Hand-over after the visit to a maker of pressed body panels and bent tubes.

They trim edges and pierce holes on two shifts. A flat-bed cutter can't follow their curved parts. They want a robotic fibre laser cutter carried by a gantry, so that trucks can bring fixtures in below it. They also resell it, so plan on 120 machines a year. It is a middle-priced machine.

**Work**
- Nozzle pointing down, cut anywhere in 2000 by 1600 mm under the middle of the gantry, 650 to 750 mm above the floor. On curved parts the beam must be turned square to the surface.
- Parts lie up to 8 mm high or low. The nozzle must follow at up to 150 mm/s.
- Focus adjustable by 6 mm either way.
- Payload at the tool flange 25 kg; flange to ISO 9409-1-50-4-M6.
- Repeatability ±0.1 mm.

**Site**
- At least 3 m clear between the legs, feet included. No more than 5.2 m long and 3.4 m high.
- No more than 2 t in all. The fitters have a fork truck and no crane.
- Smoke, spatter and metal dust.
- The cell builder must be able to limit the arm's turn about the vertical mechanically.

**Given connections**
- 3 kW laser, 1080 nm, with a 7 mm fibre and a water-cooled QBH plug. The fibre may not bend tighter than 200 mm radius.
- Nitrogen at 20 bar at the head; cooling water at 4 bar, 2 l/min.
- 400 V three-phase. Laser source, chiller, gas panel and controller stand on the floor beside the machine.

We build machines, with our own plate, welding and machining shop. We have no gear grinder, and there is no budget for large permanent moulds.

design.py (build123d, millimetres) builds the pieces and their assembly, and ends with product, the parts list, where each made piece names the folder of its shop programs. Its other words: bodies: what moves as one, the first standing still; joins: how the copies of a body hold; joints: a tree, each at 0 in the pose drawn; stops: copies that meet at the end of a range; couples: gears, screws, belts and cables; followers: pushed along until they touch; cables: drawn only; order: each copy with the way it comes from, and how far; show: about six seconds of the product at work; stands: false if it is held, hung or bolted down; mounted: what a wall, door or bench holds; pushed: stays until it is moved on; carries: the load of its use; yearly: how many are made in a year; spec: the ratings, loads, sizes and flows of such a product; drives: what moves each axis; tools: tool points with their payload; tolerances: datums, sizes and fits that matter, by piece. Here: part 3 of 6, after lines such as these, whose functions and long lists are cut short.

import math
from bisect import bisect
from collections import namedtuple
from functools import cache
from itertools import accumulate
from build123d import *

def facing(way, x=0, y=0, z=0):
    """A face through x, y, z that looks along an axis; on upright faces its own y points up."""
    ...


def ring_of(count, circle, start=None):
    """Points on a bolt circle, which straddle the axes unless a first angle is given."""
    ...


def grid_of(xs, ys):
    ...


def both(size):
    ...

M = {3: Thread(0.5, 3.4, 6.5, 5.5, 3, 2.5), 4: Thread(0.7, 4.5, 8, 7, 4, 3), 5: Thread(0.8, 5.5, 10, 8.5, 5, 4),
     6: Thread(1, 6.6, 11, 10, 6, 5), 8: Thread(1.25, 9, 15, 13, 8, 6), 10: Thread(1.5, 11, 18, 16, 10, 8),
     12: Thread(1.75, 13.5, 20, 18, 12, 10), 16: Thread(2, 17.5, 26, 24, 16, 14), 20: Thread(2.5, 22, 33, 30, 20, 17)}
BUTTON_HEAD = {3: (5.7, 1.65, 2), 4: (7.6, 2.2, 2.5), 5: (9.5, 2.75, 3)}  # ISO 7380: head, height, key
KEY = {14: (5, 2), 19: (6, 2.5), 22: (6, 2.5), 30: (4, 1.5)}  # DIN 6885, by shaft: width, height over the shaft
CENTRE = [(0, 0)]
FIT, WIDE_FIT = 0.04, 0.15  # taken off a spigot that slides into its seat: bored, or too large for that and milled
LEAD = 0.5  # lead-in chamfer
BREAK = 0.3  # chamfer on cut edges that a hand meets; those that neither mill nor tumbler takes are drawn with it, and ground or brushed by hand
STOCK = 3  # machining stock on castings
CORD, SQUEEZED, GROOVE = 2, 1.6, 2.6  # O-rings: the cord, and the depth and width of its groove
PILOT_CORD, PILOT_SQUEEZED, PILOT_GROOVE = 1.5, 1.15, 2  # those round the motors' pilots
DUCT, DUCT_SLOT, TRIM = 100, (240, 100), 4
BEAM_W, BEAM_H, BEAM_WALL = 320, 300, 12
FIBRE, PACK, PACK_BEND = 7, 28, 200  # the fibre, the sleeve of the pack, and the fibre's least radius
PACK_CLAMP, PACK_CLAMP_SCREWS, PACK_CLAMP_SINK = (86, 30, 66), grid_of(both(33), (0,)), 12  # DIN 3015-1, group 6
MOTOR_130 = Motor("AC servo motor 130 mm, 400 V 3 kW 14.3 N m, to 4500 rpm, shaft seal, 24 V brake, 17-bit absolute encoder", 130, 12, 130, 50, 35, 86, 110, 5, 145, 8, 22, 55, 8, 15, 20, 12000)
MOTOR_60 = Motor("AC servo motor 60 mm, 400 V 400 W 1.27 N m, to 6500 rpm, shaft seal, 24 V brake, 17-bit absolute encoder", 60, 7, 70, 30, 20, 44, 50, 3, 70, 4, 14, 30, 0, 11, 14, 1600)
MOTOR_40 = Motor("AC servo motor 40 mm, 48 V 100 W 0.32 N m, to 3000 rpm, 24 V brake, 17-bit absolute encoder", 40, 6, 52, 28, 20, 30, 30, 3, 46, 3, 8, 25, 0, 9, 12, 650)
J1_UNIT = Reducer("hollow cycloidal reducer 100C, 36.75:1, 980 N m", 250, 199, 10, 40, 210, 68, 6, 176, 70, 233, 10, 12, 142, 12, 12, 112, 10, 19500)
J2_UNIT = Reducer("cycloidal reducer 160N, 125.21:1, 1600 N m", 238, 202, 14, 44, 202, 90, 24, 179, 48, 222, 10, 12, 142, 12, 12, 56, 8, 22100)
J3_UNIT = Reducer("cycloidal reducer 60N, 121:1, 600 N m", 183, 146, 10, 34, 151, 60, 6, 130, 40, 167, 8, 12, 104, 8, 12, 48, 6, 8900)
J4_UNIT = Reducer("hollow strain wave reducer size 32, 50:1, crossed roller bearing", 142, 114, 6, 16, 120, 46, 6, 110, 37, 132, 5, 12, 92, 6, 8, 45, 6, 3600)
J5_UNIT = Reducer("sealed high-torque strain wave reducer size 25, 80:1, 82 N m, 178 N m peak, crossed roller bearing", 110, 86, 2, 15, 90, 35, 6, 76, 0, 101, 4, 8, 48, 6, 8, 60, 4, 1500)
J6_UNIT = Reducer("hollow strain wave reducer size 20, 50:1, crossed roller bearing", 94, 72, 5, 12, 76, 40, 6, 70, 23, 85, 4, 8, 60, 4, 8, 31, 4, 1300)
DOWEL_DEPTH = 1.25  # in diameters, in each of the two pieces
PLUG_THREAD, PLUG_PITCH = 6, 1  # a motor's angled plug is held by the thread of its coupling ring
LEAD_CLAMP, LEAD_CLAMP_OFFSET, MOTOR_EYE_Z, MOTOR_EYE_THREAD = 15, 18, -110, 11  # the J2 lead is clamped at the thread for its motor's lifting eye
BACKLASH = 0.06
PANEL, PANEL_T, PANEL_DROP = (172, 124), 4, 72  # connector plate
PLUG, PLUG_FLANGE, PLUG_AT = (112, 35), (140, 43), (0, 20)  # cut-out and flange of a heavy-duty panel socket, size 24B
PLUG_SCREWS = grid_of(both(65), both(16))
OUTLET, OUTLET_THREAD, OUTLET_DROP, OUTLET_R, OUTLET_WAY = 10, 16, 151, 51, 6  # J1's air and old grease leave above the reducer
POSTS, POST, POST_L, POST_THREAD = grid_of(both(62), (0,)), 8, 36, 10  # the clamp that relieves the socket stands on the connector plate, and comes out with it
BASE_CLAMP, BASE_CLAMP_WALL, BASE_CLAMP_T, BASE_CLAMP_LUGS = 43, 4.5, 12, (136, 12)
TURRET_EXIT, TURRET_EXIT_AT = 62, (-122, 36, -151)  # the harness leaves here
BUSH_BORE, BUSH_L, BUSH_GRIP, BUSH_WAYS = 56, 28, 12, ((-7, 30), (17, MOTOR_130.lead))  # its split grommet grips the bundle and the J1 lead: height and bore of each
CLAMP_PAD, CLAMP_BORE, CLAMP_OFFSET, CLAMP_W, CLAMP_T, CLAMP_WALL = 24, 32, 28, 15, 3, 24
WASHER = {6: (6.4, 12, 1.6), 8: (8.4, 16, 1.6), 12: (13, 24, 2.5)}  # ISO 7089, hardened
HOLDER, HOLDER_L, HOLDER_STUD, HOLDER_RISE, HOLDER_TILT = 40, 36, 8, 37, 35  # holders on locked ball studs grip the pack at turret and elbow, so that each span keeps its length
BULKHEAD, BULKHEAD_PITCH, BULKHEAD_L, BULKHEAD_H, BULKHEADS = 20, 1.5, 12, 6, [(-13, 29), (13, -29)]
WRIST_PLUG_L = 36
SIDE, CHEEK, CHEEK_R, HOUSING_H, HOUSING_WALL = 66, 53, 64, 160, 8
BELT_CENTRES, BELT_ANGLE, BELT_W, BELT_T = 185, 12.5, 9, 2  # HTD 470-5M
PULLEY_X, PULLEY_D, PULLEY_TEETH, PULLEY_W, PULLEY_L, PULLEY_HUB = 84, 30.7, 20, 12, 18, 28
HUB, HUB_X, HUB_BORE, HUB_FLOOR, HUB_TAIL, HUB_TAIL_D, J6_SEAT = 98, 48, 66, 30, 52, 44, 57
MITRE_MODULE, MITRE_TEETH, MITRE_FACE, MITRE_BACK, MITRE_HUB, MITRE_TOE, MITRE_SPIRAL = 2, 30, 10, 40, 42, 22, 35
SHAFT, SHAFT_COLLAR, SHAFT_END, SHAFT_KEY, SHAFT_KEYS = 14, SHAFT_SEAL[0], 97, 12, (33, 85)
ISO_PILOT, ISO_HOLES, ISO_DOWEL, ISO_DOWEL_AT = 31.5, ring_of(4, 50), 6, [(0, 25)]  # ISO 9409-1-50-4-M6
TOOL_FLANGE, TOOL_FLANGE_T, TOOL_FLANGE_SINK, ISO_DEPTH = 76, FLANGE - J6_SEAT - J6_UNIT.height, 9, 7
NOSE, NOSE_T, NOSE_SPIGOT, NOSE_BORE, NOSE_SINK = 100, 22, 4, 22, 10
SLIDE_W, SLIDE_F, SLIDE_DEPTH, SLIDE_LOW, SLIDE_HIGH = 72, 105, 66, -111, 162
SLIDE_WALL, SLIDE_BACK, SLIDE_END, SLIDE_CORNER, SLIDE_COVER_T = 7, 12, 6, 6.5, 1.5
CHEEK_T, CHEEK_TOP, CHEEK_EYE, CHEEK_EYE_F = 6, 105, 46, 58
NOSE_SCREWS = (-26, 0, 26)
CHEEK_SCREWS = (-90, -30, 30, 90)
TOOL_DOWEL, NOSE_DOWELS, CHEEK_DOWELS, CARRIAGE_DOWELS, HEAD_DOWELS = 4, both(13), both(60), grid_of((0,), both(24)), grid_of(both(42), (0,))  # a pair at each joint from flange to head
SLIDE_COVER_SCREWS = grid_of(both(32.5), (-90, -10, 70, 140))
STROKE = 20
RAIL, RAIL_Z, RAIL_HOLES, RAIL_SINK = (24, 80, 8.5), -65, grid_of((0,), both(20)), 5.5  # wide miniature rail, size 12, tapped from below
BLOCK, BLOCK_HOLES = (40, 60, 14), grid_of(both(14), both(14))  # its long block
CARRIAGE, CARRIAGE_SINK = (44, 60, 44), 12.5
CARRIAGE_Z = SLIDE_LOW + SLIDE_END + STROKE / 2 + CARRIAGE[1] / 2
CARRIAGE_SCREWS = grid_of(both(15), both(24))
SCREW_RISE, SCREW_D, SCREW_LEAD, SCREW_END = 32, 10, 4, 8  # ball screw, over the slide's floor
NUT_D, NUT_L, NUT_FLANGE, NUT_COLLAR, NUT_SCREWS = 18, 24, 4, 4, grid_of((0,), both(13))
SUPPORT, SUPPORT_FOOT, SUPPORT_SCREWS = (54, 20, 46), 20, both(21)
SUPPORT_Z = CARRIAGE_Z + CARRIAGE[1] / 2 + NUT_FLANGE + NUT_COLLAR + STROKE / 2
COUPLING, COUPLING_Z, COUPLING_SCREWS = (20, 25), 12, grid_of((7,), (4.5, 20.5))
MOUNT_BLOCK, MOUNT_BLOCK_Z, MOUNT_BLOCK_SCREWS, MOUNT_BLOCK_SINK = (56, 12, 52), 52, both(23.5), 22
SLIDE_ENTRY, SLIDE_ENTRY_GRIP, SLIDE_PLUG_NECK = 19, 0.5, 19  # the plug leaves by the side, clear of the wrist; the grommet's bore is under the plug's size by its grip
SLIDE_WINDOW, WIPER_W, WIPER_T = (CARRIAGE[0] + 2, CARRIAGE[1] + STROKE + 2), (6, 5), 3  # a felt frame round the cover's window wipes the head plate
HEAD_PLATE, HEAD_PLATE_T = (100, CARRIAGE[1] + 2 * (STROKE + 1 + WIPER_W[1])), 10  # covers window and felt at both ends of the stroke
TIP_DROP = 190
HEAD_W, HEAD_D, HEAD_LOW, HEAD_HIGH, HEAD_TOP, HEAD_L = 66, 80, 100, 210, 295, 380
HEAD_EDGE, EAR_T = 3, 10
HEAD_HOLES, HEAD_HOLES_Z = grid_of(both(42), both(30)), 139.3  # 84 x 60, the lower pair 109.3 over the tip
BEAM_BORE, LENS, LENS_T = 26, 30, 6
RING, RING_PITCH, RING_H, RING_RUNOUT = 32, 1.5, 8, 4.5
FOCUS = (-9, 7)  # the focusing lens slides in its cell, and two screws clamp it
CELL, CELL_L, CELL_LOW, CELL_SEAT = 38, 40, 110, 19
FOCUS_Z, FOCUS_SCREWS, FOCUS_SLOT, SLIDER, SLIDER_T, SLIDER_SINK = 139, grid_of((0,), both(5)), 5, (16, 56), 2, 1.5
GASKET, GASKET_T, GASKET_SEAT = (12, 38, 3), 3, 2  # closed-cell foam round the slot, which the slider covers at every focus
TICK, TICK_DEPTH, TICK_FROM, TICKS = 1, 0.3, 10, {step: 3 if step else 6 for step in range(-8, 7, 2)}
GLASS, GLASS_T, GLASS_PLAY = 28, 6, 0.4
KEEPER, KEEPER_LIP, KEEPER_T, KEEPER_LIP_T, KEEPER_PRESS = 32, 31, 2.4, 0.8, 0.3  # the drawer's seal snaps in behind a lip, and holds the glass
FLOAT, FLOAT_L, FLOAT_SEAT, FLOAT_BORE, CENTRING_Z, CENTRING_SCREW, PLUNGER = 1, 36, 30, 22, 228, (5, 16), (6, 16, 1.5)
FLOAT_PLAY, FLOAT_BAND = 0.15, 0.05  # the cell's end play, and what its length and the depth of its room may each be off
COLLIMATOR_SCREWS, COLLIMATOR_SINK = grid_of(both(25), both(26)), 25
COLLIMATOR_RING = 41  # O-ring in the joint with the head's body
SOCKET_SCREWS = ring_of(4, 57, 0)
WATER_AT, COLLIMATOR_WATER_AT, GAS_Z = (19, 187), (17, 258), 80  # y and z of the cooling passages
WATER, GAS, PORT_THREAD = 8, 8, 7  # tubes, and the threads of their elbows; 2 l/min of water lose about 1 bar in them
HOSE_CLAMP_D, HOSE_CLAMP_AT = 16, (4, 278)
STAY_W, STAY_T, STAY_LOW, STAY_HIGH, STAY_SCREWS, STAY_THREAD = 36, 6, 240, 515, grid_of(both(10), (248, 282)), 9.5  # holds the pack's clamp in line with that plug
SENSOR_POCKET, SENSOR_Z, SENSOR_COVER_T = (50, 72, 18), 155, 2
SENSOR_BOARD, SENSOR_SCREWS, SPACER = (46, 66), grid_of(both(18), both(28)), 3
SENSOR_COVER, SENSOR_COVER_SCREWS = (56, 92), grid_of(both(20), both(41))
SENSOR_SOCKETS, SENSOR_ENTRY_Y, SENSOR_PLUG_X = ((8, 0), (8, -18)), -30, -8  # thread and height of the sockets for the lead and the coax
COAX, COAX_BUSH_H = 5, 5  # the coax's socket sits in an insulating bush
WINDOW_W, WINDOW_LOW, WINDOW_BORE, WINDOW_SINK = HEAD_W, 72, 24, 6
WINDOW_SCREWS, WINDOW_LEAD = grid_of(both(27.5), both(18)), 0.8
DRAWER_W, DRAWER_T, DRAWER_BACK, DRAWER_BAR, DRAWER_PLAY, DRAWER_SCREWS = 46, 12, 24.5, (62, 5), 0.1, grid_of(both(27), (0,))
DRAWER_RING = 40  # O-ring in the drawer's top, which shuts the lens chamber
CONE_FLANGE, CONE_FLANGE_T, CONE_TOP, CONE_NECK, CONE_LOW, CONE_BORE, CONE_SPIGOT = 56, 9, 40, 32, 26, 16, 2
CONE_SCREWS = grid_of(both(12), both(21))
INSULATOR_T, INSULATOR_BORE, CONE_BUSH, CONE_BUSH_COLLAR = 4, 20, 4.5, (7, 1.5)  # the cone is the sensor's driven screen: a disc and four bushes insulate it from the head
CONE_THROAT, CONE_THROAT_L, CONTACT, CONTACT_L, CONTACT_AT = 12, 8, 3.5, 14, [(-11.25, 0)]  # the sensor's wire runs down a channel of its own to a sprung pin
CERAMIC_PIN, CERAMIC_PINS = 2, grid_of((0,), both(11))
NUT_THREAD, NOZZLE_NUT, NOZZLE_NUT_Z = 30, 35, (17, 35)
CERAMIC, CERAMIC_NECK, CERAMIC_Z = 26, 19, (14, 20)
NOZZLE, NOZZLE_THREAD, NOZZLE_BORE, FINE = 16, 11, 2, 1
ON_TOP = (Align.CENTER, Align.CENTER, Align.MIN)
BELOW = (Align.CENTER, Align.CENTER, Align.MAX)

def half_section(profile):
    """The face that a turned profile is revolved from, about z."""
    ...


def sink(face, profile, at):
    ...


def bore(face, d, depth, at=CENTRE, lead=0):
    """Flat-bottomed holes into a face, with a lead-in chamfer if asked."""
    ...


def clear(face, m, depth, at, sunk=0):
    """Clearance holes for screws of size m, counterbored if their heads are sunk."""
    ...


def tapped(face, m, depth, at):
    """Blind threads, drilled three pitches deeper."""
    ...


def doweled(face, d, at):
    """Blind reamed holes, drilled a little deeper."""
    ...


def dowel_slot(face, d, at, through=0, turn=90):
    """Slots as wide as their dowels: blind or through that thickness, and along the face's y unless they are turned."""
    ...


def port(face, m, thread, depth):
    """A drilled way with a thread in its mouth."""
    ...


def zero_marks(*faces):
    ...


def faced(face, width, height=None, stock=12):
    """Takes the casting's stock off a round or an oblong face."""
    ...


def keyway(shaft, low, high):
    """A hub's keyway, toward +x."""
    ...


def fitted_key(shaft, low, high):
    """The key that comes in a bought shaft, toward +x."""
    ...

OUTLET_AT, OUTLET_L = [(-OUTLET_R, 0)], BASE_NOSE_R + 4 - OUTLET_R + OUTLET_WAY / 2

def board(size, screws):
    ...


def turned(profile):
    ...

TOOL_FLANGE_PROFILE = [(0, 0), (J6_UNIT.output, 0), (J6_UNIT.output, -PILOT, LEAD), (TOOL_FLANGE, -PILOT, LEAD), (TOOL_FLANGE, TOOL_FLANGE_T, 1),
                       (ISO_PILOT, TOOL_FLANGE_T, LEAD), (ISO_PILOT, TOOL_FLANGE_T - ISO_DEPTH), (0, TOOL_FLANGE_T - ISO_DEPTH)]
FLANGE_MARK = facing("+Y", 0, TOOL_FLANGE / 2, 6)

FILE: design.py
def make_tool_flange():
    front = facing("+Z", z=TOOL_FLANGE_T)
    with BuildPart() as flange:
        revolve(half_section(TOOL_FLANGE_PROFILE), Axis.Z)
        clear(front, J6_UNIT.out_screw, TOOL_FLANGE_T, J6_UNIT.out_holes, TOOL_FLANGE_SINK)
        tapped(front, 6, 10, ISO_HOLES)
        doweled(front, ISO_DOWEL, ISO_DOWEL_AT)
        dowel_slot(facing("-Z"), J6_UNIT.dowel, [(x, -y) for x, y in J6_UNIT.dowel_at])
        zero_marks(FLANGE_MARK)
    return flange.part


# ================================================================ bracket and height slide: z points forward, y up
NOSE_PROFILE = [(NOSE_BORE, -NOSE_SPIGOT, LEAD), (ISO_PILOT - FIT, -NOSE_SPIGOT, LEAD), (ISO_PILOT - FIT, 0), (NOSE, 0, 2), (NOSE, NOSE_T, 2), (NOSE_BORE, NOSE_T, 2)]
NOSE_FLATS = [facing("+X", SLIDE_W / 2, 0, NOSE_T / 2), facing("-X", -SLIDE_W / 2, 0, NOSE_T / 2)]


def make_tool_adapter():
    with BuildPart() as nose:
        revolve(half_section(NOSE_PROFILE), Axis.Z)
        clear(facing("+Z", z=NOSE_T), 6, NOSE_T, ISO_HOLES, NOSE_SINK)
        doweled(facing("-Z"), ISO_DOWEL, [(x, -y) for x, y in ISO_DOWEL_AT])
        for flat in NOSE_FLATS:
            faced(flat, NOSE, NOSE, NOSE)
            tapped(flat, 5, 9.5, grid_of(NOSE_SCREWS, (0,)))
            doweled(flat, TOOL_DOWEL, grid_of(NOSE_DOWELS, (0,)))
    return nose.part


CHEEK_HOLES = grid_of((NOSE_T / 2,), NOSE_SCREWS) + grid_of((SLIDE_F + SLIDE_BACK / 2,), CHEEK_SCREWS)
CHEEK_PINS = grid_of((NOSE_T / 2,), NOSE_DOWELS) + grid_of((SLIDE_F + SLIDE_BACK / 2,), CHEEK_DOWELS)
CHEEK_PIN_HOLES, CHEEK_PIN_SLOTS = CHEEK_PINS[::2], CHEEK_PINS[1::2]


def make_bracket_cheek():
    nose, toe = NOSE_SCREWS[-1] + 9, SLIDE_F + 2 * SLIDE_BACK
    with BuildPart() as cheek:
        with BuildSketch() as flat:
            Polygon((1, -nose), (SLIDE_F, -CHEEK_TOP), (toe, -CHEEK_TOP), (toe, CHEEK_TOP), (SLIDE_F, CHEEK_TOP), (1, nose), align=None)
            fillet(flat.vertices(), 6)
            with Locations((CHEEK_EYE_F, 0)):
                Circle(CHEEK_EYE / 2, mode=Mode.SUBTRACT)
        extrude(amount=CHEEK_T)
        clear(facing("+Z", z=CHEEK_T), 5, CHEEK_T, CHEEK_HOLES)
        bore(facing("+Z", z=CHEEK_T), TOOL_DOWEL, CHEEK_T, CHEEK_PIN_HOLES)
        dowel_slot(facing("+Z", z=CHEEK_T), TOOL_DOWEL, CHEEK_PIN_SLOTS, CHEEK_T)
    return cheek.part


SLIDE_L, SLIDE_MID = SLIDE_HIGH - SLIDE_LOW, (SLIDE_HIGH + SLIDE_LOW) / 2
SLIDE_POCKET = (SLIDE_W - 2 * SLIDE_WALL, SLIDE_L - 2 * SLIDE_END, SLIDE_CORNER)

SLIDE_FRONT, SLIDE_FLOOR = facing("+Z", z=SLIDE_DEPTH), facing("+Z", z=SLIDE_BACK)
SLIDE_SIDES = [facing("+X", SLIDE_W / 2, 0, SLIDE_BACK / 2), facing("-X", -SLIDE_W / 2, 0, SLIDE_BACK / 2)]
SLIDE_UNDER_RAIL = facing("-Z", 0, RAIL_Z)
SLIDE_THREADS = {5: grid_of(SUPPORT_SCREWS, (SUPPORT_Z + SUPPORT[1] / 2,)), 4: grid_of(MOUNT_BLOCK_SCREWS, (MOUNT_BLOCK_Z - MOUNT_BLOCK[1] / 2,))}
SLIDE_EXIT = facing("-X", -SLIDE_W / 2, MOUNT_BLOCK_Z - MOTOR_40.socket.Z, SLIDE_BACK + SCREW_RISE)


def make_slide_body():
    with BuildPart() as body:
        with BuildSketch(), Locations((0, SLIDE_MID)):
            RectangleRounded(SLIDE_W, SLIDE_L, 3)
        extrude(amount=SLIDE_DEPTH)
        with BuildSketch(SLIDE_FLOOR), Locations((0, SLIDE_MID)):
            RectangleRounded(*SLIDE_POCKET)
        extrude(amount=SLIDE_DEPTH, mode=Mode.SUBTRACT)
        for m, places in SLIDE_THREADS.items():
            bore(SLIDE_FLOOR, m, SLIDE_BACK, places)
        clear(SLIDE_UNDER_RAIL, 5, SLIDE_BACK, RAIL_HOLES, RAIL_SINK)
        bore(SLIDE_EXIT, SLIDE_ENTRY, SLIDE_WALL + 1)
        tapped(SLIDE_FRONT, 3, 7.5, SLIDE_COVER_SCREWS)
        for side in SLIDE_SIDES:
            tapped(side, 5, 9.5, grid_of(CHEEK_SCREWS, (0,)))
            doweled(side, TOOL_DOWEL, grid_of(CHEEK_DOWELS, (0,)))
    return body.part


def make_slide_cover():
    with BuildPart() as cover:
        with BuildSketch():
            with Locations((0, SLIDE_MID)):
                RectangleRounded(SLIDE_W, SLIDE_L, 3)
            with Locations((0, CARRIAGE_Z)):
                RectangleRounded(*SLIDE_WINDOW, 1, mode=Mode.SUBTRACT)
        extrude(amount=SLIDE_COVER_T)
        chamfer(cover.faces().sort_by(Axis.Z)[-1].outer_wire().edges(), BREAK)
        clear(facing("+Z", z=SLIDE_COVER_T), 3, SLIDE_COVER_T, SLIDE_COVER_SCREWS)
    return cover.part


def make_wiper():
    with BuildPart() as wiper:
        with BuildSketch():
            RectangleRounded(*(size + 2 * rim for size, rim in zip(SLIDE_WINDOW, WIPER_W)), 3)
            RectangleRounded(*SLIDE_WINDOW, 1, mode=Mode.SUBTRACT)
        extrude(amount=WIPER_T)
    return wiper.part


CARRIAGE_FRONT, CARRIAGE_TOP = facing("+Z", z=CARRIAGE[2]), facing("+Y", 0, CARRIAGE[1] / 2, SCREW_RISE - BLOCK[2])


def make_carriage():
    with BuildPart() as carriage:
        Box(*CARRIAGE, align=ON_TOP)
        bore(CARRIAGE_TOP, NUT_D, CARRIAGE[1], lead=LEAD)
        tapped(CARRIAGE_TOP, 3, 7, NUT_SCREWS)
        clear(CARRIAGE_FRONT, 3, CARRIAGE[2], BLOCK_HOLES, CARRIAGE_SINK)
        tapped(CARRIAGE_FRONT, 5, 9, CARRIAGE_SCREWS)
        doweled(CARRIAGE_FRONT, TOOL_DOWEL, CARRIAGE_DOWELS)
    return carriage.part


MOUNT_BLOCK_FRONT = facing("-Y", 0, SCREW_RISE - MOUNT_BLOCK[2], MOUNT_BLOCK[1] / 2)


def make_slide_motor_block():
    width, thick, depth = MOUNT_BLOCK
    with BuildPart() as block:
        with Locations((0, SCREW_RISE - depth / 2)):
            Box(width, depth, thick, align=ON_TOP)
        bore(facing("-Z"), MOTOR_40.pilot, thick, lead=LEAD)
        bore(facing("-Z"), MOTOR_40.screw, thick, MOTOR_40.holes)  # M3
        clear(MOUNT_BLOCK_FRONT, 4, depth, grid_of(MOUNT_BLOCK_SCREWS, (0,)), MOUNT_BLOCK_SINK)
    return block.part


HEAD_PLATE_SINK = 5.5
HEAD_PLATE_THREADS, HEAD_PLATE_PINS = ([(x, y + HEAD_HOLES_Z - TIP_DROP - CARRIAGE_Z) for x, y in places] for places in (HEAD_HOLES, HEAD_DOWELS))


def make_head_plate():
    front = facing("+Z", z=HEAD_PLATE_T)
    with BuildPart() as plate:
        with BuildSketch():
            RectangleRounded(*HEAD_PLATE, 5)
        extrude(amount=HEAD_PLATE_T)
        clear(front, 5, HEAD_PLATE_T, CARRIAGE_SCREWS, HEAD_PLATE_SINK)
        bore(front, 6, HEAD_PLATE_T, HEAD_PLATE_THREADS)  # M6
        bore(front, TOOL_DOWEL, HEAD_PLATE_T, CARRIAGE_DOWELS[:1] + HEAD_PLATE_PINS)
        dowel_slot(front, TOOL_DOWEL, CARRIAGE_DOWELS[1:], HEAD_PLATE_T)
    return plate.part


# ================================================================ cutting head: z runs up the laser beam from the nozzle's tip
HEAD_UNDER, HEAD_UPPER, HEAD_FACE = facing("-Z", z=HEAD_LOW), facing("+Z", z=HEAD_HIGH), facing("-Y", 0, -HEAD_D / 2, SENSOR_Z)
HEAD_EARS = facing("-Y", 0, HEAD_D / 2 - EAR_T, HEAD_HOLES_Z)
EAR_H, SENSOR_WALL = 2 * (HEAD_HOLES_Z - HEAD_LOW), (HEAD_W - SENSOR_POCKET[0]) / 2
WATER_PORTS, COLLIMATOR_PORTS = ([facing("+X", HEAD_W / 2, *at), facing("-X", -HEAD_W / 2, *at)] for at in (WATER_AT, COLLIMATOR_WATER_AT))
SENSOR_PORTS = [facing("-X", -HEAD_W / 2, SENSOR_ENTRY_Y, SENSOR_Z + z) for _, z in SENSOR_SOCKETS]
FOCUS_FACE, FOCUS_MID, FOCUS_STROKE = facing("+X", HEAD_W / 2, 0, FOCUS_Z), sum(FOCUS) / 2, FOCUS[1] - FOCUS[0]
CELL_WAY, FOCUS_WAY = CELL_LOW + CELL_L + FOCUS[1] + 1 - HEAD_LOW, (FOCUS_STROKE + 2 * FOCUS_SCREWS[1][1] + 4, FOCUS_SLOT)
SLIDER_WAY = (SLIDER[0] + 0.8, SLIDER[1] + FOCUS_STROKE + 1, 3)
TICK_LINES = [[(-TICK_FROM - x, SLIDER[1] / 2 + step) for x in (0, length)] for step, length in TICKS.items()]  # read at the slider's upper end


def squared(width):
    """A square with its corners broken."""
    with BuildSketch(mode=Mode.PRIVATE) as square:
        Rectangle(width, width)
        chamfer(square.vertices(), HEAD_EDGE)
    return square.sketch.face()


def make_head_body():
    with BuildPart() as body:
        with Locations((0, 0, HEAD_LOW)):
            Box(HEAD_W, HEAD_D, HEAD_HIGH - HEAD_LOW, align=ON_TOP)
        with BuildSketch(HEAD_EARS):
            RectangleRounded(HEAD_PLATE[0], EAR_H, 5)
        extrude(amount=-EAR_T)
        clear(HEAD_EARS, 6, EAR_T, HEAD_HOLES)
        bore(HEAD_EARS, TOOL_DOWEL, EAR_T, HEAD_DOWELS[:1])
        dowel_slot(HEAD_EARS, TOOL_DOWEL, HEAD_DOWELS[1:], EAR_T, turn=0)
        bore(HEAD_UPPER, BEAM_BORE, HEAD_HIGH - HEAD_LOW)
        tapped(HEAD_UPPER, 5, 11.5, COLLIMATOR_SCREWS)
        bore(HEAD_UNDER, CELL, CELL_WAY, lead=LEAD)
        chamfer(body.faces().sort_by(Axis.Z)[0].edges().sort_by(Axis.Y)[0], WINDOW_LEAD)  # the drawer's O-ring rides under it
        with BuildSketch(FOCUS_FACE), Locations((0, FOCUS_MID)):
            RectangleRounded(*SLIDER_WAY)
        extrude(amount=-SLIDER_SINK, mode=Mode.SUBTRACT)
        with BuildSketch(FOCUS_FACE), Locations((0, FOCUS_MID)):
            RectangleRounded(*GASKET)
        extrude(amount=-SLIDER_SINK - GASKET_SEAT, mode=Mode.SUBTRACT)
        with BuildSketch(FOCUS_FACE), Locations((0, FOCUS_MID)):  # the ends of this slot stop the lens cell
            SlotOverall(*FOCUS_WAY, rotation=90)
        extrude(amount=-HEAD_W / 2, mode=Mode.SUBTRACT)
        with BuildSketch(FOCUS_FACE):
            for start, end in TICK_LINES:
                SlotCenterPoint((Vector(start) + Vector(end)) / 2, end, TICK)
        extrude(amount=-TICK_DEPTH, mode=Mode.SUBTRACT)
        tapped(HEAD_UNDER, 4, 9.5, WINDOW_SCREWS)
        with BuildSketch(HEAD_FACE):
            RectangleRounded(*SENSOR_POCKET[:2], 4.5)
        extrude(amount=-SENSOR_POCKET[2], mode=Mode.SUBTRACT)
        tapped(HEAD_FACE.offset(-SENSOR_POCKET[2]), 3, 6.5, SENSOR_SCREWS)
        tapped(HEAD_FACE, 3, 7, SENSOR_COVER_SCREWS)
        for face in WATER_PORTS:
            port(face, WATER, PORT_THREAD, HEAD_W / 2)
        for face, (m, _) in zip(SENSOR_PORTS, SENSOR_SOCKETS):
            bore(face, m, SENSOR_WALL)  # thread of a socket
    return body.part


CELL_SIDE = facing("+X", CELL / 2, 0, FOCUS_Z - CELL_LOW)


def cell_profile(length, seat, thread=RING):
    core, runout = RING - RING_PITCH, seat - RING_RUNOUT + 2 * RING_PITCH
    steps = [(core, seat - RING_RUNOUT), (thread, seat - RING_RUNOUT), (thread, 0)] if thread == RING else [(core, 0, 0.8)]
    return [(CELL - FIT, 0, LEAD), (CELL - FIT, length, LEAD), (BEAM_BORE, length, 0.3), (BEAM_BORE, seat), (LENS + 0.2, seat), (LENS + 0.2, runout + 0.5), (core, runout), *steps]


def make_lens_cell():
    with BuildPart() as cell:
        revolve(half_section(cell_profile(CELL_L, CELL_SEAT)), Axis.Z)
        bore(CELL_SIDE, 4, CELL / 2, FOCUS_SCREWS)  # M4
    return cell.part


def make_collimator_cell():
    return turned(cell_profile(FLOAT_L, FLOAT_SEAT))


def make_focus_slider():
    with BuildPart() as slider:
        with BuildSketch():
            RectangleRounded(*SLIDER, 3)
        extrude(amount=SLIDER_T)
        clear(facing("+Z", z=SLIDER_T), 4, SLIDER_T, FOCUS_SCREWS)
    return slider.part


def make_slider_gasket():
    with BuildPart() as gasket:
        with BuildSketch():
            RectangleRounded(*GASKET)
            SlotOverall(*FOCUS_WAY, rotation=90, mode=Mode.SUBTRACT)
        extrude(amount=GASKET_T)
    return gasket.part


def make_sensor_board():
    return board(SENSOR_BOARD, SENSOR_SCREWS)


def make_sensor_cover():
    with BuildPart() as cover:
        with BuildSketch():
            RectangleRounded(*SENSOR_COVER, 4)
        extrude(amount=SENSOR_COVER_T)
        clear(facing("+Z", z=SENSOR_COVER_T), 3, SENSOR_COVER_T, SENSOR_COVER_SCREWS)
    return cover.part


COLLIMATOR_UNDER, COLLIMATOR_TOP = facing("-Z", z=HEAD_HIGH), facing("+Z", z=HEAD_TOP)
GLASS_SEAT, FLOAT_ROOM = (GLASS + GLASS_PLAY, GLASS_T + SQUEEZED), (CELL + 2 * FLOAT, FLOAT_L + FLOAT_PLAY)
CENTRING_FACES = [facing("+X", HEAD_W / 2, 0, CENTRING_Z), facing("-Y", 0, -HEAD_W / 2, CENTRING_Z)]
PLUNGER_FACES = [facing("-X", -HEAD_W / 2, 0, CENTRING_Z), facing("+Y", 0, HEAD_W / 2, CENTRING_Z)]
FLOAT_WALL, HOSE_CLAMP = (HEAD_W - CELL + FIT) / 2, facing("-X", -HEAD_W / 2, *HOSE_CLAMP_AT)
COLLIMATOR_BACK, COLLIMATOR_GROOVE = facing("+Y", 0, HEAD_W / 2), COLLIMATOR_RING + 2 * CORD


def make_collimator_block():
    with BuildPart() as block:
        extrude(COLLIMATOR_TOP * squared(HEAD_W), HEAD_TOP - HEAD_HIGH, (0, 0, -1))
        bore(COLLIMATOR_TOP, FLOAT_BORE, HEAD_TOP - HEAD_HIGH)
        bore(COLLIMATOR_TOP, *GLASS_SEAT)
        clear(COLLIMATOR_TOP, 5, HEAD_TOP - HEAD_HIGH, COLLIMATOR_SCREWS, COLLIMATOR_SINK)
        tapped(COLLIMATOR_TOP, 3, 7, SOCKET_SCREWS)
        bore(COLLIMATOR_UNDER, *FLOAT_ROOM)
        bore(COLLIMATOR_UNDER, COLLIMATOR_GROOVE, SQUEEZED)
        bore(COLLIMATOR_UNDER.offset(-SQUEEZED), FLOAT_ROOM[0], SQUEEZED, lead=0.3)
        for screw_face, plunger_face, water_face in zip(CENTRING_FACES, PLUNGER_FACES, COLLIMATOR_PORTS):
            bore(screw_face, CENTRING_SCREW[0], FLOAT_WALL)  # M5
            bore(plunger_face, PLUNGER[0], FLOAT_WALL)  # M6
            port(water_face, WATER, PORT_THREAD, HEAD_W / 2)
        tapped(HOSE_CLAMP, 6, 11, CENTRE)
        tapped(COLLIMATOR_BACK, 5, STAY_THREAD, STAY_SCREWS)
    return block.part


STAY_THREADS = [(x, STAY_HIGH + y) for x, y in PACK_CLAMP_SCREWS]


def make_pack_stay():
    top = facing("+Z", z=STAY_T)
    with BuildPart() as stay:
        with BuildSketch() as flat:
            with Locations((0, STAY_LOW)):
                Rectangle(STAY_W, STAY_HIGH - STAY_LOW, align=(Align.CENTER, Align.MIN))
            with Locations((0, STAY_HIGH)):
                Rectangle(*PACK_CLAMP[:2])
            fillet(flat.vertices(), 4)
        extrude(amount=STAY_T)
        clear(top, 5, STAY_T, STAY_SCREWS)
        bore(top, 6, STAY_T, STAY_THREADS)  # M6
    return stay.part


LENS_RING, RING_SLOT = [(BEAM_BORE - 1, 0, 0.3), (RING, 0, 1), (RING, RING_H, 1), (BEAM_BORE - 1, RING_H, 0.3)], (3, 1.5)


def make_lens_ring():
    with BuildPart() as ring:
        revolve(half_section(LENS_RING), Axis.Z)
        Box(2 * RING, *RING_SLOT, align=ON_TOP, mode=Mode.SUBTRACT)
    return ring.part


WINDOW_TOP, WINDOW_UNDER = facing("+Z", z=HEAD_LOW), facing("-Z", z=WINDOW_LOW)
WINDOW_FRONT, GAS_PORT = facing("-Y", 0, -WINDOW_W / 2, HEAD_LOW - DRAWER_T / 2), facing("-X", -WINDOW_W / 2, 0, GAS_Z)
DRAWER_WAY = (DRAWER_W, WINDOW_W + 2, 5.5)


def make_window_block():
    with BuildPart() as block:
        extrude(WINDOW_TOP * squared(WINDOW_W), HEAD_LOW - WINDOW_LOW, (0, 0, -1))
        with BuildSketch(WINDOW_TOP), Locations((0, DRAWER_BACK - DRAWER_WAY[1] / 2)):
            RectangleRounded(*DRAWER_WAY)
        extrude(amount=-DRAWER_T, mode=Mode.SUBTRACT)
        mouth = block.edges().filter_by(lambda e: abs(e.center().Y + WINDOW_W / 2) < 0.01 and abs(e.center().X) <= DRAWER_W / 2 + 0.01 and e.center().Z > GAS_Z)
        chamfer(mouth, WINDOW_LEAD)  # the drawer's seal rides up it
        bore(WINDOW_TOP.offset(-DRAWER_T), WINDOW_BORE, HEAD_LOW - WINDOW_LOW, lead=LEAD)
        bore(WINDOW_UNDER, GLASS + 1, SQUEEZED)
        clear(WINDOW_UNDER, 4, HEAD_LOW - WINDOW_LOW, WINDOW_SCREWS, WINDOW_SINK)
        tapped(WINDOW_UNDER, 3, 8, CONE_SCREWS)
        tapped(WINDOW_FRONT, 3, 6, DRAWER_SCREWS)
        port(GAS_PORT, GAS, PORT_THREAD, WINDOW_W / 2)
    return block.part


DRAWER_FRONT, DRAWER_RELIEF = facing("-Y", 0, -WINDOW_W / 2 - DRAWER_BAR[1], DRAWER_T / 2), 5
DRAWER_GROOVE, DRAWER_GROOVE_Z = DRAWER_RING + PILOT_CORD, DRAWER_T - PILOT_SQUEEZED


def drawer_outline(relieved=True):
    with BuildSketch(mode=Mode.PRIVATE) as outline:
        with Locations((0, DRAWER_BACK - 0.5)):
            Rectangle(DRAWER_W - 2 * DRAWER_PLAY, DRAWER_BACK - 0.5 + WINDOW_W / 2, align=(Align.CENTER, Align.MAX))
        fillet(outline.vertices().group_by(Axis.Y)[-1], DRAWER_WAY[2] + 0.5)
        with Locations((0, -WINDOW_W / 2)):
            Rectangle(*DRAWER_BAR, align=(Align.CENTER, Align.MAX))
        if relieved:
            with Locations(*grid_of(both(DRAWER_W / 2 - DRAWER_PLAY), ((DRAWER_RELIEF - WINDOW_W) / 2,))):
                Circle(DRAWER_RELIEF / 2, mode=Mode.SUBTRACT)
    return outline.sketch.face()


def make_drawer():
    with BuildPart() as drawer:
        extrude(drawer_outline(), DRAWER_T - DRAWER_PLAY, (0, 0, 1))
        bore(facing("-Z"), WINDOW_BORE, DRAWER_T)
        bore(facing("-Z"), GLASS + GLASS_PLAY, KEEPER_T + GLASS_T)
        bore(facing("-Z"), KEEPER_LIP, KEEPER_T)
        bore(facing("-Z", z=KEEPER_LIP_T), KEEPER, KEEPER_T - KEEPER_LIP_T)
        add(tube(DRAWER_GROOVE - PILOT_GROOVE, DRAWER_GROOVE + PILOT_GROOVE, DRAWER_GROOVE_Z, DRAWER_T), mode=Mode.SUBTRACT)
        clear(DRAWER_FRONT, 3, DRAWER_BAR[1], DRAWER_SCREWS)
    return drawer.part


CONE_HIGH, SPIGOT_TOP = WINDOW_LOW - INSULATOR_T, WINDOW_LOW + 2 * CONE_SPIGOT
INSULATOR = [(INSULATOR_BORE, CONE_HIGH + SQUEEZED, 0.3), (INSULATOR_BORE + 2 * GROOVE, CONE_HIGH + SQUEEZED), (INSULATOR_BORE + 2 * GROOVE, CONE_HIGH), (CONE_FLANGE, CONE_HIGH),
             (CONE_FLANGE, WINDOW_LOW), (WINDOW_BORE - FIT, WINDOW_LOW), (WINDOW_BORE - FIT, SPIGOT_TOP, LEAD), (INSULATOR_BORE, SPIGOT_TOP)]


def make_cone_insulator():
    with BuildPart() as insulator:
        revolve(half_section(INSULATOR), Axis.Z)
        clear(facing("+Z", z=WINDOW_LOW), 3, INSULATOR_T, CONE_SCREWS)
    return insulator.part


CONE_SEAT, CONE_THREAD, RELIEF = CONE_HIGH - CONE_FLANGE_T, 9, 3
SENSOR_CONE = [(CONE_BORE, CONE_LOW + 2 * CONE_THROAT_L), (CONE_THROAT, CONE_LOW + CONE_THROAT_L), (CONE_THROAT, CONE_LOW + SQUEEZED),
               (CONE_THROAT + 2 * GROOVE, CONE_LOW + SQUEEZED), (CONE_THROAT + 2 * GROOVE, CONE_LOW), (NUT_THREAD, CONE_LOW, 0.8),
               (NUT_THREAD, CONE_LOW + CONE_THREAD + RELIEF), (CONE_NECK, CONE_LOW + CONE_THREAD + RELIEF),
               (CONE_TOP, CONE_SEAT - 3), (CONE_TOP, CONE_SEAT), (CONE_FLANGE, CONE_SEAT, LEAD), (CONE_FLANGE, CONE_HIGH, LEAD),
               (INSULATOR_BORE - FIT, CONE_HIGH), (INSULATOR_BORE - FIT, SPIGOT_TOP, LEAD), (CONE_BORE, SPIGOT_TOP, LEAD)]
CONE_PORT, CONE_UNDER = facing("-X", -CONE_FLANGE / 2, 0, CONE_HIGH - CONE_FLANGE_T / 2), facing("-Z", z=CONE_LOW)
CONE_PORT_L, CHANNEL_L = CONE_FLANGE / 2 + CONTACT_AT[0][0], CONE_PORT.origin.Z - CONE_LOW - 1


def thread_relief(d, low, width):
    with Locations((0, 0, low)):
        add(turned([(d - 2 * FINE + 0.4, 0), (d + 1, 0), (d + 1, width), (d - 2 * FINE + 0.4, width)]), mode=Mode.SUBTRACT)


def make_sensor_cone():
    with BuildPart() as cone:
        revolve(half_section(SENSOR_CONE), Axis.Z)
        thread_relief(NUT_THREAD, CONE_LOW + CONE_THREAD, RELIEF)
        bore(facing("+Z", z=CONE_HIGH), CONE_BUSH, CONE_FLANGE_T, CONE_SCREWS)
        port(CONE_PORT, COAX, 8, CONE_PORT_L)
        sink(CONE_UNDER, [(0, 0), (CONTACT, 0), (CONTACT, -CHANNEL_L), (0, -CHANNEL_L - 0.3 * CONTACT)], CONTACT_AT)
        bore(CONE_UNDER, CERAMIC_PIN, 2 * CERAMIC_PIN, CERAMIC_PINS)
    return cone.part


def nozzle_nut_profile(thread=NUT_THREAD):
    low, high = NOZZLE_NUT_Z
    steps = [(thread, high, 0.3), (thread, CONE_LOW - 2 * FINE), (NUT_THREAD - FINE, CONE_LOW - 2 * FINE)] if thread == NUT_THREAD else [(thread, high, 0.8)]
    return [(CERAMIC_NECK + 0.4, low), (NOZZLE_NUT, low, 2), (NOZZLE_NUT, high, LEAD), *steps, (NUT_THREAD - FINE, CERAMIC_Z[1]), (CERAMIC_NECK + 0.4, CERAMIC_Z[1])]


def make_nozzle_nut():  # knurled
    return turned(nozzle_nut_profile())


NOZZLE_TOP, NOZZLE_WAY, NOZZLE_LAND = CERAMIC_Z[0] + 7, 7, 4
NOZZLE_PROFILE = [(NOZZLE_BORE, 0), (2 * NOZZLE_BORE, 0), (NOZZLE, 10), (NOZZLE, CERAMIC_Z[0], 0.3), (NOZZLE_THREAD, CERAMIC_Z[0]), (NOZZLE_THREAD, NOZZLE_TOP, 0.7),
                  (NOZZLE_WAY, NOZZLE_TOP), (NOZZLE_WAY, NOZZLE_LAND + 1.5), (NOZZLE_BORE, NOZZLE_LAND)]


def make_nozzle():
    with BuildPart() as nozzle:
        revolve(half_section(NOZZLE_PROFILE), Axis.Z)
        thread_relief(NOZZLE_THREAD, CERAMIC_Z[0], 2)
    return nozzle.part


# ================================================================ bought parts, to their catalogue sizes
def tube(inner, outer, low, high):
    return turned([(inner, low), (outer, low), (outer, high), (inner, high)])


@cache
def screw(standard, m, length):
    tip = min(0.12 * m, 0.6)
    head, high, key = {"ISO4762": M[m][3:], "ISO7380": BUTTON_HEAD.get(m), "ISO4026": (m, 0, m / 2)}[standard]
    crown = {"ISO4762": [(m, 0), (head, 0), (head, high, m / 10)], "ISO7380": [(m, 0), (head, 0), (head, 0.15 * high), (0.85 * head, 0.55 * high), (1.3 * key, high)], "ISO4026": [(m, 0)]}
    with BuildPart() as fastener:
        revolve(half_section([(0, -length), (m, -length, tip), *crown[standard], (0, high)]), Axis.Z)
        with BuildSketch(Plane.XY.offset(high)):
            RegularPolygon(key / 2, 6, major_radius=False)
        extrude(amount=-0.55 * (high or m), mode=Mode.SUBTRACT)
    return fastener.part


def dowel_length(d):
    return 2 * max(round(DOWEL_DEPTH * d), 3)


@cache
def dowel(d):
    return turned([(0, 0), (d, 0, d / 10), (d, dowel_length(d), d / 10), (0, dowel_length(d))])


@cache
def o_ring(inner, cord=CORD):
    with BuildPart() as ring:
        Torus((inner + cord) / 2, cord / 2)
    return ring.part


def ring_groove(inner, low):
    add(tube(inner + CORD - GROOVE, inner + CORD + GROOVE, low, low + SQUEEZED), mode=Mode.SUBTRACT)


def washer(m):
    inner, outer, thick = WASHER[m]
    return tube(inner, outer, 0, thick)


def lip_seal(lip, outer, width):
    wall = min(width / 2.5, 3)
    return turned([(lip, 0), (outer, 0, 0.3), (outer, width), (outer - wall, width), (outer - wall, 2), (lip + wall + 1, 2), (lip + wall, width - 1), (lip, width - 1)])


def sleeve_seal(s):
    return lip_seal(s.outer - 0.1, s.seal, s.seal_w)


def bearing_ring(size, outer):
    inner, outside, width = size
    split = inner + 0.325 * (outside - inner)
    return turned([(split + 0.1, 0), (outside, 0, 0.3), (outside, width, 0.3), (split + 0.1, width)]) if outer else tube(inner, split, 0, width)


def motor_section(m):
    with BuildSketch(mode=Mode.PRIVATE) as frame:
        Rectangle(m.size, m.size)
        Circle(m.circle / 2, mode=Mode.INTERSECT)
        with Locations(*m.holes):
            Circle(M[m.screw].head / 2 + 1.5, mode=Mode.SUBTRACT)
    return frame.sketch.face()


MOTOR_EYE = facing("+Y", -LEAD_CLAMP_OFFSET, MOTOR_130.size / 2, MOTOR_EYE_Z)


@cache
def motor_stator(m):
    with BuildPart() as stator:
        with BuildSketch():
            Rectangle(m.size, m.size)
            Circle(m.circle / 2 + 1.2 * m.screw, mode=Mode.INTERSECT)
        extrude(amount=-m.flange)
        extrude(motor_section(m), m.stator, (0, 0, -1))
        Cylinder((m.pilot - FIT) / 2, m.pilot_h, align=ON_TOP)
        clear(facing("+Z"), m.screw, m.flange, m.holes)
        bore(facing("+Z", z=m.pilot_h), m.shaft + 0.1, m.stator + m.pilot_h)
        bore(facing("+Z", z=-m.flange), m.size / 2 + 1, m.stator - 2 * m.flange)
        if m is MOTOR_130:
            bore(MOTOR_EYE, 6, MOTOR_EYE_THREAD + 2)
    return stator.part


@cache
def motor_rotor(m):
    tail, shaft = -m.stator - m.brake - m.encoder / 2, m.shaft - 0.02
    with BuildPart() as rotor:
        revolve(half_section([(0, tail), (shaft, tail), (shaft, m.flange - m.stator + 0.05), (m.size / 2, m.flange - m.stator + 0.05), (m.size / 2, -m.flange - 0.05),
                              (shaft, -m.flange - 0.05), (shaft, m.reach, LEAD), (0, m.reach)]), Axis.Z)
        if m.shaft in KEY:
            fitted_key(m.shaft, m.pilot_h + 3, m.reach - 2)
        if m.end_screw:
            bore(facing("+Z", z=m.reach), m.end_screw, 2.5 * m.end_screw)
    return rotor.part


@cache
def motor_brake(m):
    back = facing("+Z", z=-m.stator)
    with BuildPart() as brake:
        extrude(back * motor_section(m), m.brake, (0, 0, -1))
        bore(back, m.shaft + 0.1, m.brake)
    return brake.part


@cache
def motor_encoder(m):
    front = -m.stator - m.brake
    with BuildPart() as encoder:
        revolve(half_section([(0, front - m.encoder), (m.encoder_d, front - m.encoder, (m.encoder - m.plug_d) / 3), (m.encoder_d, front), (0, front)]), Axis.Z)
        with Locations(facing("+Y", *m.socket)):  # keyed socket for the hybrid lead
            Cylinder(m.plug_d / 2, m.size / 2, align=BELOW)
        bore(facing("+Y", *m.socket), m.plug, PLUG_THREAD + 2)
        bore(facing("+Z", z=front), m.shaft + 0.1, m.encoder / 2 + 1)
    return encoder.part


def plug_mouth(m):
    """Where the lead leaves a motor's plug, seen from the socket's face."""
    return facing("+Y", 0, m.plug_l, m.plug_d / 2 + (SLIDE_PLUG_NECK if m is MOTOR_40 else 0))


@cache
def motor_plug(m):
    mouth = plug_mouth(m)
    top = mouth.origin.Z + m.plug_d / 2
    with BuildPart() as plug:
        revolve(half_section([(0, -PLUG_THREAD), (m.plug, -PLUG_THREAD, LEAD), (m.plug, 0), (m.plug_d, 0), (m.plug_d, top, 2), (0, top)]), Axis.Z)
        with Locations(mouth):
            Cylinder(m.plug_d / 2 - 1, m.plug_l, align=BELOW)
    return plug.part


def reducer_case(r):
    race, top = r.output + 5, r.height - r.nose
    with BuildPart() as case:
        revolve(half_section([(r.output + 0.1, -r.spigot_h), (r.spigot - FIT, -r.spigot_h, LEAD), (r.spigot - FIT, 0), (r.outer, 0, LEAD), (r.outer, r.flange, LEAD),
                              (r.collar - FIT, r.flange), (r.collar - FIT, top, LEAD), (r.output + 0.1, top),
                              (r.output + 0.1, r.flange - 1.95), (race + 0.1, r.flange - 1.95), (race + 0.1, 2.95), (r.output + 0.1, 2.95)]), Axis.Z)
        clear(facing("-Z"), r.case_screw, r.flange, r.case_holes)
        if r is not J5_UNIT:
            ring_groove(r.case_ring, 0)
    return case.part


INPUT_D = {J1_UNIT: 90, J2_UNIT: 48, J3_UNIT: 40, J4_UNIT: 46, J5_UNIT: 30, J6_UNIT: 36}


def input_race(r, play=0):
    """The bearing that carries a reducer's input."""
    return tube(INPUT_D[r] - 1, INPUT_D[r] + 4 + 2 * play, 3 - play, 9 + play)


def reducer_output(r):
    out, race, top, face = r.output - FIT, r.output + 5, r.height - 4, facing("+Z", z=r.height)
    with BuildPart() as output:
        revolve(half_section([(INPUT_D[r] + 0.1, -r.spigot_h), (out, -r.spigot_h), (out, 3), (race, 3), (race, r.flange - 2), (out, r.flange - 2),
                              (out, r.height, LEAD), (r.bore, r.height), (r.bore, top), (INPUT_D[r] + 0.1, top)]), Axis.Z)
        if r not in (J2_UNIT, J3_UNIT):
            add(input_race(r, 0.05), mode=Mode.SUBTRACT)
        bore(face, r.out_screw, r.thread, r.out_holes)
        ring_groove(r.out_ring, r.height - SQUEEZED)
        bore(face, r.dowel, dowel_length(r.dowel) / 2, r.dowel_at)
        if r is J1_UNIT:
            bore(face, OUTLET_WAY, r.height + r.spigot_h, OUTLET_AT)
    return output.part


def flanged_input(r, s):
    """The hollow input of J1 or J4, with the flange that its wheel is screwed to."""
    flange, thick = s.circle + 2.6 * s.screw, 2 * s.screw
    with BuildPart() as hollow:
        revolve(half_section([(r.bore, -s.drop - 3), (s.bore - FIT, -s.drop - 3, 0.3), (s.bore - FIT, -s.drop), (flange, -s.drop), (flange, thick - s.drop),
                              (INPUT_D[r], thick - s.drop), (INPUT_D[r], r.height - 4.05), (r.bore, r.height - 4.05)]), Axis.Z)
        add(input_race(r))
        bore(facing("-Z", z=-s.drop), s.screw, thick, ring_of(6, s.circle))
    return hollow.part


INPUT_CAP = 20


def input_gear(r, a, m):
    """The input gear of J2 or J3, keyed on the motor's shaft and held by an end screw."""
    end = m.reach - a.seat - a.pilot_h
    with BuildPart() as gear:
        add(tube(M[m.end_screw].clearance, INPUT_D[r], -r.spigot_h - 6, end + INPUT_CAP))
        bore(facing("-Z", z=-r.spigot_h - 6), m.shaft, end + r.spigot_h + 6, lead=LEAD)
        keyway(m.shaft, -r.spigot_h - 6, end)
    return gear.part


def j5_input():
    end, shoulder = SIDE + J5_UNIT.flange - PULLEY_X - PULLEY_L, SIDE + J5_UNIT.flange - PULLEY_X
    with BuildPart() as shaft:
        revolve(half_section([(0, end), (SHAFT - 0.02, end, LEAD), (SHAFT - 0.02, shoulder), (INPUT_D[J5_UNIT], shoulder),
                              (INPUT_D[J5_UNIT], J5_UNIT.height - 4.05), (0, J5_UNIT.height - 4.05)]), Axis.Z)
        add(input_race(J5_UNIT))
        fitted_key(SHAFT, end + 1, shoulder - 2)
    return shaft.part


MITRE_BORE = 30


def j6_input():
    end, shoulder, r = MITRE_TOE - J6_SEAT, MITRE_BACK - J6_SEAT, J6_UNIT
    with BuildPart() as hollow:
        revolve(half_section([(r.bore, end), (MITRE_BORE - 0.02, end, LEAD), (MITRE_BORE - 0.02, shoulder), (INPUT_D[r], shoulder),
                              (INPUT_D[r], r.height - 4.05), (r.bore, r.height - 4.05)]), Axis.Z)
        add(input_race(r))
        fitted_key(MITRE_BORE, end + 5, shoulder - 1)
    return hollow.part


PULLEY_SET, MITRE_SET = (PULLEY_W + PULLEY_L) / 2, MITRE_BACK - 3.5

@cache
def pulley():
    with BuildPart() as wheel:
        with BuildSketch():
            Circle(PULLEY_D / 2)
            with PolarLocations(PULLEY_D / 2 - 0.5, PULLEY_TEETH):
                Circle(1.6, mode=Mode.SUBTRACT)
        extrude(amount=PULLEY_W)
        for low in (0, PULLEY_W - 1):
            add(tube(0, PULLEY_D + 5, low, low + 1))
        Cylinder(PULLEY_HUB / 2, PULLEY_L, align=ON_TOP)
        bore(facing("-Z"), SHAFT, PULLEY_L)
        keyway(SHAFT, 0, PULLEY_L)
        bore(facing("+X", PULLEY_HUB / 2, 0, PULLEY_SET), 4, PULLEY_HUB / 2)
    return wheel.part


@cache
def belt():
    with BuildPart() as loop:
        with BuildSketch(), Locations((BELT_CENTRES / 2, 0)):
            SlotCenterToCenter(BELT_CENTRES, PULLEY_D + 2 * BELT_T)
            SlotCenterToCenter(BELT_CENTRES, PULLEY_D, mode=Mode.SUBTRACT)
        extrude(amount=BELT_W)
    return loop.part


def mitre_gear(shaft, hand):
    """A spiral mitre gear with its apex at the origin, and a tooth on +x at the middle of its face."""
    pitch, quarter = MITRE_MODULE * MITRE_TEETH / 2, math.pi / 4
    cone = pitch * math.sqrt(2)
    base = math.asin(math.sin(quarter) * math.cos(math.radians(20)))
    root, tip = quarter - math.atan(1.25 * MITRE_MODULE / cone), quarter + math.atan(MITRE_MODULE / cone)
    roll = lambda t: math.acos(math.cos(t) / math.cos(base)) / math.sin(base) - math.acos(math.tan(base) / math.tan(t)) if t > base else 0
    half = lambda t: math.pi / 2 / MITRE_TEETH - BACKLASH / pitch + roll(quarter) - roll(t)
    twist = lambda far: hand * math.tan(math.radians(MITRE_SPIRAL)) / math.sin(quarter) * math.log(far / (cone - MITRE_FACE / 2))
    flank = [root + (tip - root) * k / 4 for k in range(5)]

    def outline(z):
        spot = lambda t, turn: Vector(z * math.tan(t), 0, z).rotate(Axis.Z, math.degrees(turn + twist(z / math.cos(t))))
        flanks = [[spot(t, 2 * math.pi * k / MITRE_TEETH + side * half(t)) for t in flank[::-side]] for k in range(MITRE_TEETH) for side in (-1, 1)]
        return Wire([edge for a, b in zip(flanks, flanks[1:] + flanks[:1]) for edge in (Edge.make_spline(a, parameters=list(range(5))), Edge.make_line(a[-1], b[0]))])

    toe, low, high = (cone - MITRE_FACE) * math.sqrt(2), MITRE_TOE - 4, pitch + 4
    with BuildPart() as gear:
        add(Solid.make_loft([outline(low * (high / low) ** (k / 8)) for k in range(9)]))
        revolve(half_section([(0, pitch - 5), (2 * (toe - pitch + 5), pitch - 5), (2 * (toe - MITRE_TOE + 3), MITRE_TOE - 3), (2 * pitch + 10, pitch - 5),
                              (2 * pitch - 6, pitch + 3), (0, pitch + 3)]), Axis.Z, mode=Mode.INTERSECT)
        add(tube(0, MITRE_HUB, pitch, MITRE_BACK))
        bore(facing("+Z", z=MITRE_BACK), shaft, MITRE_BACK)
        keyway(shaft, 0, MITRE_BACK)
        bore(facing("+X", MITRE_HUB / 2, 0, MITRE_SET), 4, MITRE_HUB / 2)
    return gear.part


def parallel_key():
    with BuildPart() as key:
        with BuildSketch():
            SlotOverall(SHAFT_KEY, KEY[SHAFT][0], rotation=90)
        extrude(amount=KEY[SHAFT][0])
    return key.part


def cable_clamp(d, offset):
    with BuildPart() as clamp:
        with BuildSketch(facing("-Y")):
            with Locations((CLAMP_W / 2, 0)):
                Rectangle(offset + CLAMP_W / 2, CLAMP_T, align=(Align.MAX, Align.MIN))
            with Locations((-offset, d / 2 + CLAMP_T)):
                Circle(d / 2 + CLAMP_T - 0.1)
                Circle(d / 2 + 0.1, mode=Mode.SUBTRACT)
        extrude(amount=CLAMP_W / 2, both=True)
        clear(facing("+Z", z=CLAMP_T), 6, CLAMP_T, CENTRE)
    return clamp.part


def pack_clamp():
    high = PACK_CLAMP[2]
    with BuildPart() as clamp:
        Box(*PACK_CLAMP, align=ON_TOP)
        chamfer(clamp.edges().filter_by(Axis.Y).group_by(Axis.Z)[-1], 3)
        with Locations(facing("+Y", z=high / 2)):
            Cylinder(PACK / 2, PACK_CLAMP[1], mode=Mode.SUBTRACT)
        clear(facing("+Z", z=high), 6, high, PACK_CLAMP_SCREWS, PACK_CLAMP_SINK)
    return clamp.part


def base_clamp():
    with BuildPart() as clamp:
        with BuildSketch():
            Circle(BASE_CLAMP / 2 + BASE_CLAMP_WALL)
            SlotOverall(*BASE_CLAMP_LUGS)
            Circle(BASE_CLAMP / 2, mode=Mode.SUBTRACT)
        extrude(amount=BASE_CLAMP_T)
        clear(facing("+Z", z=BASE_CLAMP_T), 5, BASE_CLAMP_T, POSTS)
    return clamp.part


def clamp_post():
    with BuildPart() as post:
        with BuildSketch():
            RegularPolygon(POST / 2, 6, major_radius=False)
        extrude(amount=POST_L)
        Cylinder(5 / 2, PANEL_T, align=BELOW)
        bore(facing("+Z", z=POST_L), 5, POST_THREAD + 2)
    return post.part


def wrist_socket():
    """It is screwed into the plate from the wrist's side, and is open to the forearm."""
    with BuildPart() as socket:
        add(hexagon_fitting(BULKHEAD, BULKHEAD_L, 24, BULKHEAD_H, 0))
        bore(facing("-Z", z=-BULKHEAD_L), MOTOR_60.plug, PLUG_THREAD + 2)
    return socket.part


def wrist_plug():
    m = MOTOR_60
    return turned([(0, -PLUG_THREAD), (m.plug, -PLUG_THREAD, LEAD), (m.plug, 0), (m.plug_d, 0), (m.plug_d, WRIST_PLUG_L, 2), (0, WRIST_PLUG_L)])


def cone_bush():
    collar, thick = CONE_BUSH_COLLAR
    return turned([(3.1, -thick), (collar, -thick), (collar, 0), (CONE_BUSH - 0.1, 0), (CONE_BUSH - 0.1, CONE_FLANGE_T - 0.2), (3.1, CONE_FLANGE_T - 0.2)])


EARTH_LUG_T, EARTH_LUG_END = 1, Vector(0, 19, 3)


def earth_lug():
    with BuildPart() as lug:
        Cylinder(6, EARTH_LUG_T, align=ON_TOP)
        Box(5, EARTH_LUG_END.Y, EARTH_LUG_T, align=(Align.CENTER, Align.MIN, Align.MIN))
        with Locations(facing("+Y", *EARTH_LUG_END)):
            Cylinder(2.8, 10, align=BELOW)
        clear(facing("+Z", z=EARTH_LUG_T), 6, EARTH_LUG_T, CENTRE)
    return lug.part


def hexagon_fitting(thread, length, flats, high, way):
    """A fitting with its thread toward -z, a hexagon and a round nose."""
    with BuildPart() as fitting:
        with BuildSketch():
            RegularPolygon(flats / 2, 6, major_radius=False)
        extrude(amount=high / 2.5)
        revolve(half_section([(0, -length), (thread, -length, 0.4), (thread, 0), (0.85 * flats, 0), (0.85 * flats, high, 0.6), (0, high)]), Axis.Z)
        if way:
            bore(facing("+Z", z=high), way, high + length)
    return fitting.part


ELBOW_MOUTH, TUBE_SEAT, ELBOW_THREAD = Vector(16, 0, 9), 9, 5


@cache
def hose_elbow(size):
    mouth = facing("+X", *ELBOW_MOUTH)
    with BuildPart() as fitting:
        add(hexagon_fitting(size, ELBOW_THREAD, size + 4, ELBOW_MOUTH.Z + size / 2 + 2, 0))
        with Locations(mouth):
            Cylinder(size / 2 + 1, ELBOW_MOUTH.X, align=BELOW)
        bore(mouth, size - 2, ELBOW_MOUTH.X + 1)
        bore(mouth, size, TUBE_SEAT)
        bore(facing("-Z", z=-ELBOW_THREAD), size - 2.4, ELBOW_THREAD + ELBOW_MOUTH.Z + 1)
    return fitting.part


PLUG_BACK = 24


def panel_socket():
    with BuildPart() as socket:
        with BuildSketch():
            RectangleRounded(*PLUG_FLANGE, 4)
        extrude(amount=4)
        with BuildSketch():
            RectangleRounded(PLUG[0] + 7, PLUG_FLANGE[1], 4)
        extrude(amount=26)
        with BuildSketch(Plane.XY.offset(26)):
            RectangleRounded(PLUG[0] - 2, PLUG[1] - 2, 2)
        extrude(amount=-26 - PLUG_BACK)
        with BuildSketch(Plane.XY.offset(26)) as mouth:  # one corner is cut off as the key
            Rectangle(PLUG[0] - 4, PLUG[1] - 4)
            chamfer(mouth.vertices()[0], 6)
        extrude(amount=-14, mode=Mode.SUBTRACT)
        clear(facing("+Z", z=4), 4, 4, PLUG_SCREWS)
    return socket.part


HOLDER_RINGS = [Plane(Pos(0, 0, HOLDER_RISE) * Rot(tilt - 90, 0, 0)) for tilt in (HOLDER_TILT, 0)]


def pack_holder(ring, stud):
    with BuildPart() as holder:
        add(hexagon_fitting(HOLDER_STUD, stud, 17, HOLDER_RISE - PACK / 2, 0))
        with Locations(ring):
            Cylinder(HOLDER / 2, HOLDER_L)
        sink(ring, [(0, HOLDER_L), (PACK + 6, HOLDER_L), (PACK + 6, HOLDER_L / 2), (PACK, HOLDER_L / 4), (PACK, -HOLDER_L / 4), (PACK + 6, -HOLDER_L / 2), (PACK + 6, -HOLDER_L), (0, -HOLDER_L)], CENTRE)
    return holder.part


def edge_trim():
    with BuildPart() as trim:
        for grown, height in ((TRIM, TRIM), (0, -BEAM_WALL)):
            with BuildSketch():
                SlotOverall(*(size + 2 * grown for size in DUCT_SLOT))
                SlotOverall(*(size - 2 * TRIM for size in DUCT_SLOT), mode=Mode.SUBTRACT)
            extrude(amount=height)
    return trim.part


def bush(hole, length, way, lip=2):
    """A sleeve grommet, from the underside of its lip."""
    return turned([(way, -length), (hole, -length, lip / 4), (hole, 0), (hole + 2 * lip, 0), (hole + 2 * lip, lip, lip / 4), (way, lip, lip / 4) if way else (0, lip)])


def harness_grommet():
    with BuildPart() as grommet:
        add(bush(TURRET_EXIT, BUSH_L + STOCK, BUSH_BORE, 4))
        Cylinder(BUSH_BORE / 2, BUSH_GRIP, align=BELOW)
        for y, d in BUSH_WAYS:
            bore(facing("+Z"), d, BUSH_GRIP, [(0, y)], lead=1)
    return grommet.part


def rail():
    with BuildPart() as guide:
        Box(*RAIL, align=ON_TOP)
        with Locations(*[(x, 0, 5.5) for x in both(RAIL[0] / 2)]):
            Box(2, RAIL[1], 2, mode=Mode.SUBTRACT)
        bore(facing("+Z", z=RAIL[2]), 5, RAIL[2], RAIL_HOLES)
    return guide.part


def rail_block():
    with BuildPart() as block:
        with Locations((0, 0, BLOCK[2])):
            Box(*BLOCK[:2], BLOCK[2] - 3, align=BELOW)
        Box(RAIL[0] + 0.1, BLOCK[1], RAIL[2] + 0.05, align=ON_TOP, mode=Mode.SUBTRACT)
        with Locations(*[(x, 0, 5.5) for x in both(RAIL[0] / 2)]):
            Box(1.9, BLOCK[1], 1.9)
        bore(facing("+Z", z=BLOCK[2]), 3, 4.5, BLOCK_HOLES)
    return block.part


def ball_screw():
    low, top = CARRIAGE_Z - STROKE + 4, COUPLING_Z + 10
    return turned([(0, low), (SCREW_D, low, LEAD), (SCREW_D, SUPPORT_Z), (SCREW_END, SUPPORT_Z), (SCREW_END, top, LEAD), (0, top)])


def ball_nut():
    with BuildPart() as nut:
        with BuildSketch():
            RectangleRounded(NUT_D + 1, 32, 6)
        extrude(amount=NUT_FLANGE)
        add(tube(0, NUT_D - FIT, -NUT_L, NUT_FLANGE + NUT_COLLAR))
        bore(facing("-Z", z=-NUT_L), SCREW_D + 0.06, 2 * NUT_L)
        clear(facing("-Z"), 3, NUT_FLANGE, NUT_SCREWS)
    return nut.part


def screw_support():
    width, thick, depth = SUPPORT
    with BuildPart() as support:
        with Locations((0, SCREW_RISE)):
            Box(width, SUPPORT_FOOT, thick, align=(Align.CENTER, Align.MAX, Align.MIN))
            Box(30, depth, thick, align=(Align.CENTER, Align.MAX, Align.MIN))
        bore(facing("-Z"), 14.1, thick)
        bore(facing("-Z", z=2.95), 22.1, thick - 5.9)
        clear(facing("+Y", 0, SCREW_RISE, thick / 2), 5, SUPPORT_FOOT, grid_of(SUPPORT_SCREWS, (0,)))
    return support.part


def screw_support_ring():
    thick = SUPPORT[1]
    return turned([(SCREW_END, 0), (14, 0), (14, 3), (22, 3), (22, thick - 3), (14, thick - 3), (14, thick + 6, 0.5), (SCREW_END, thick + 6)])
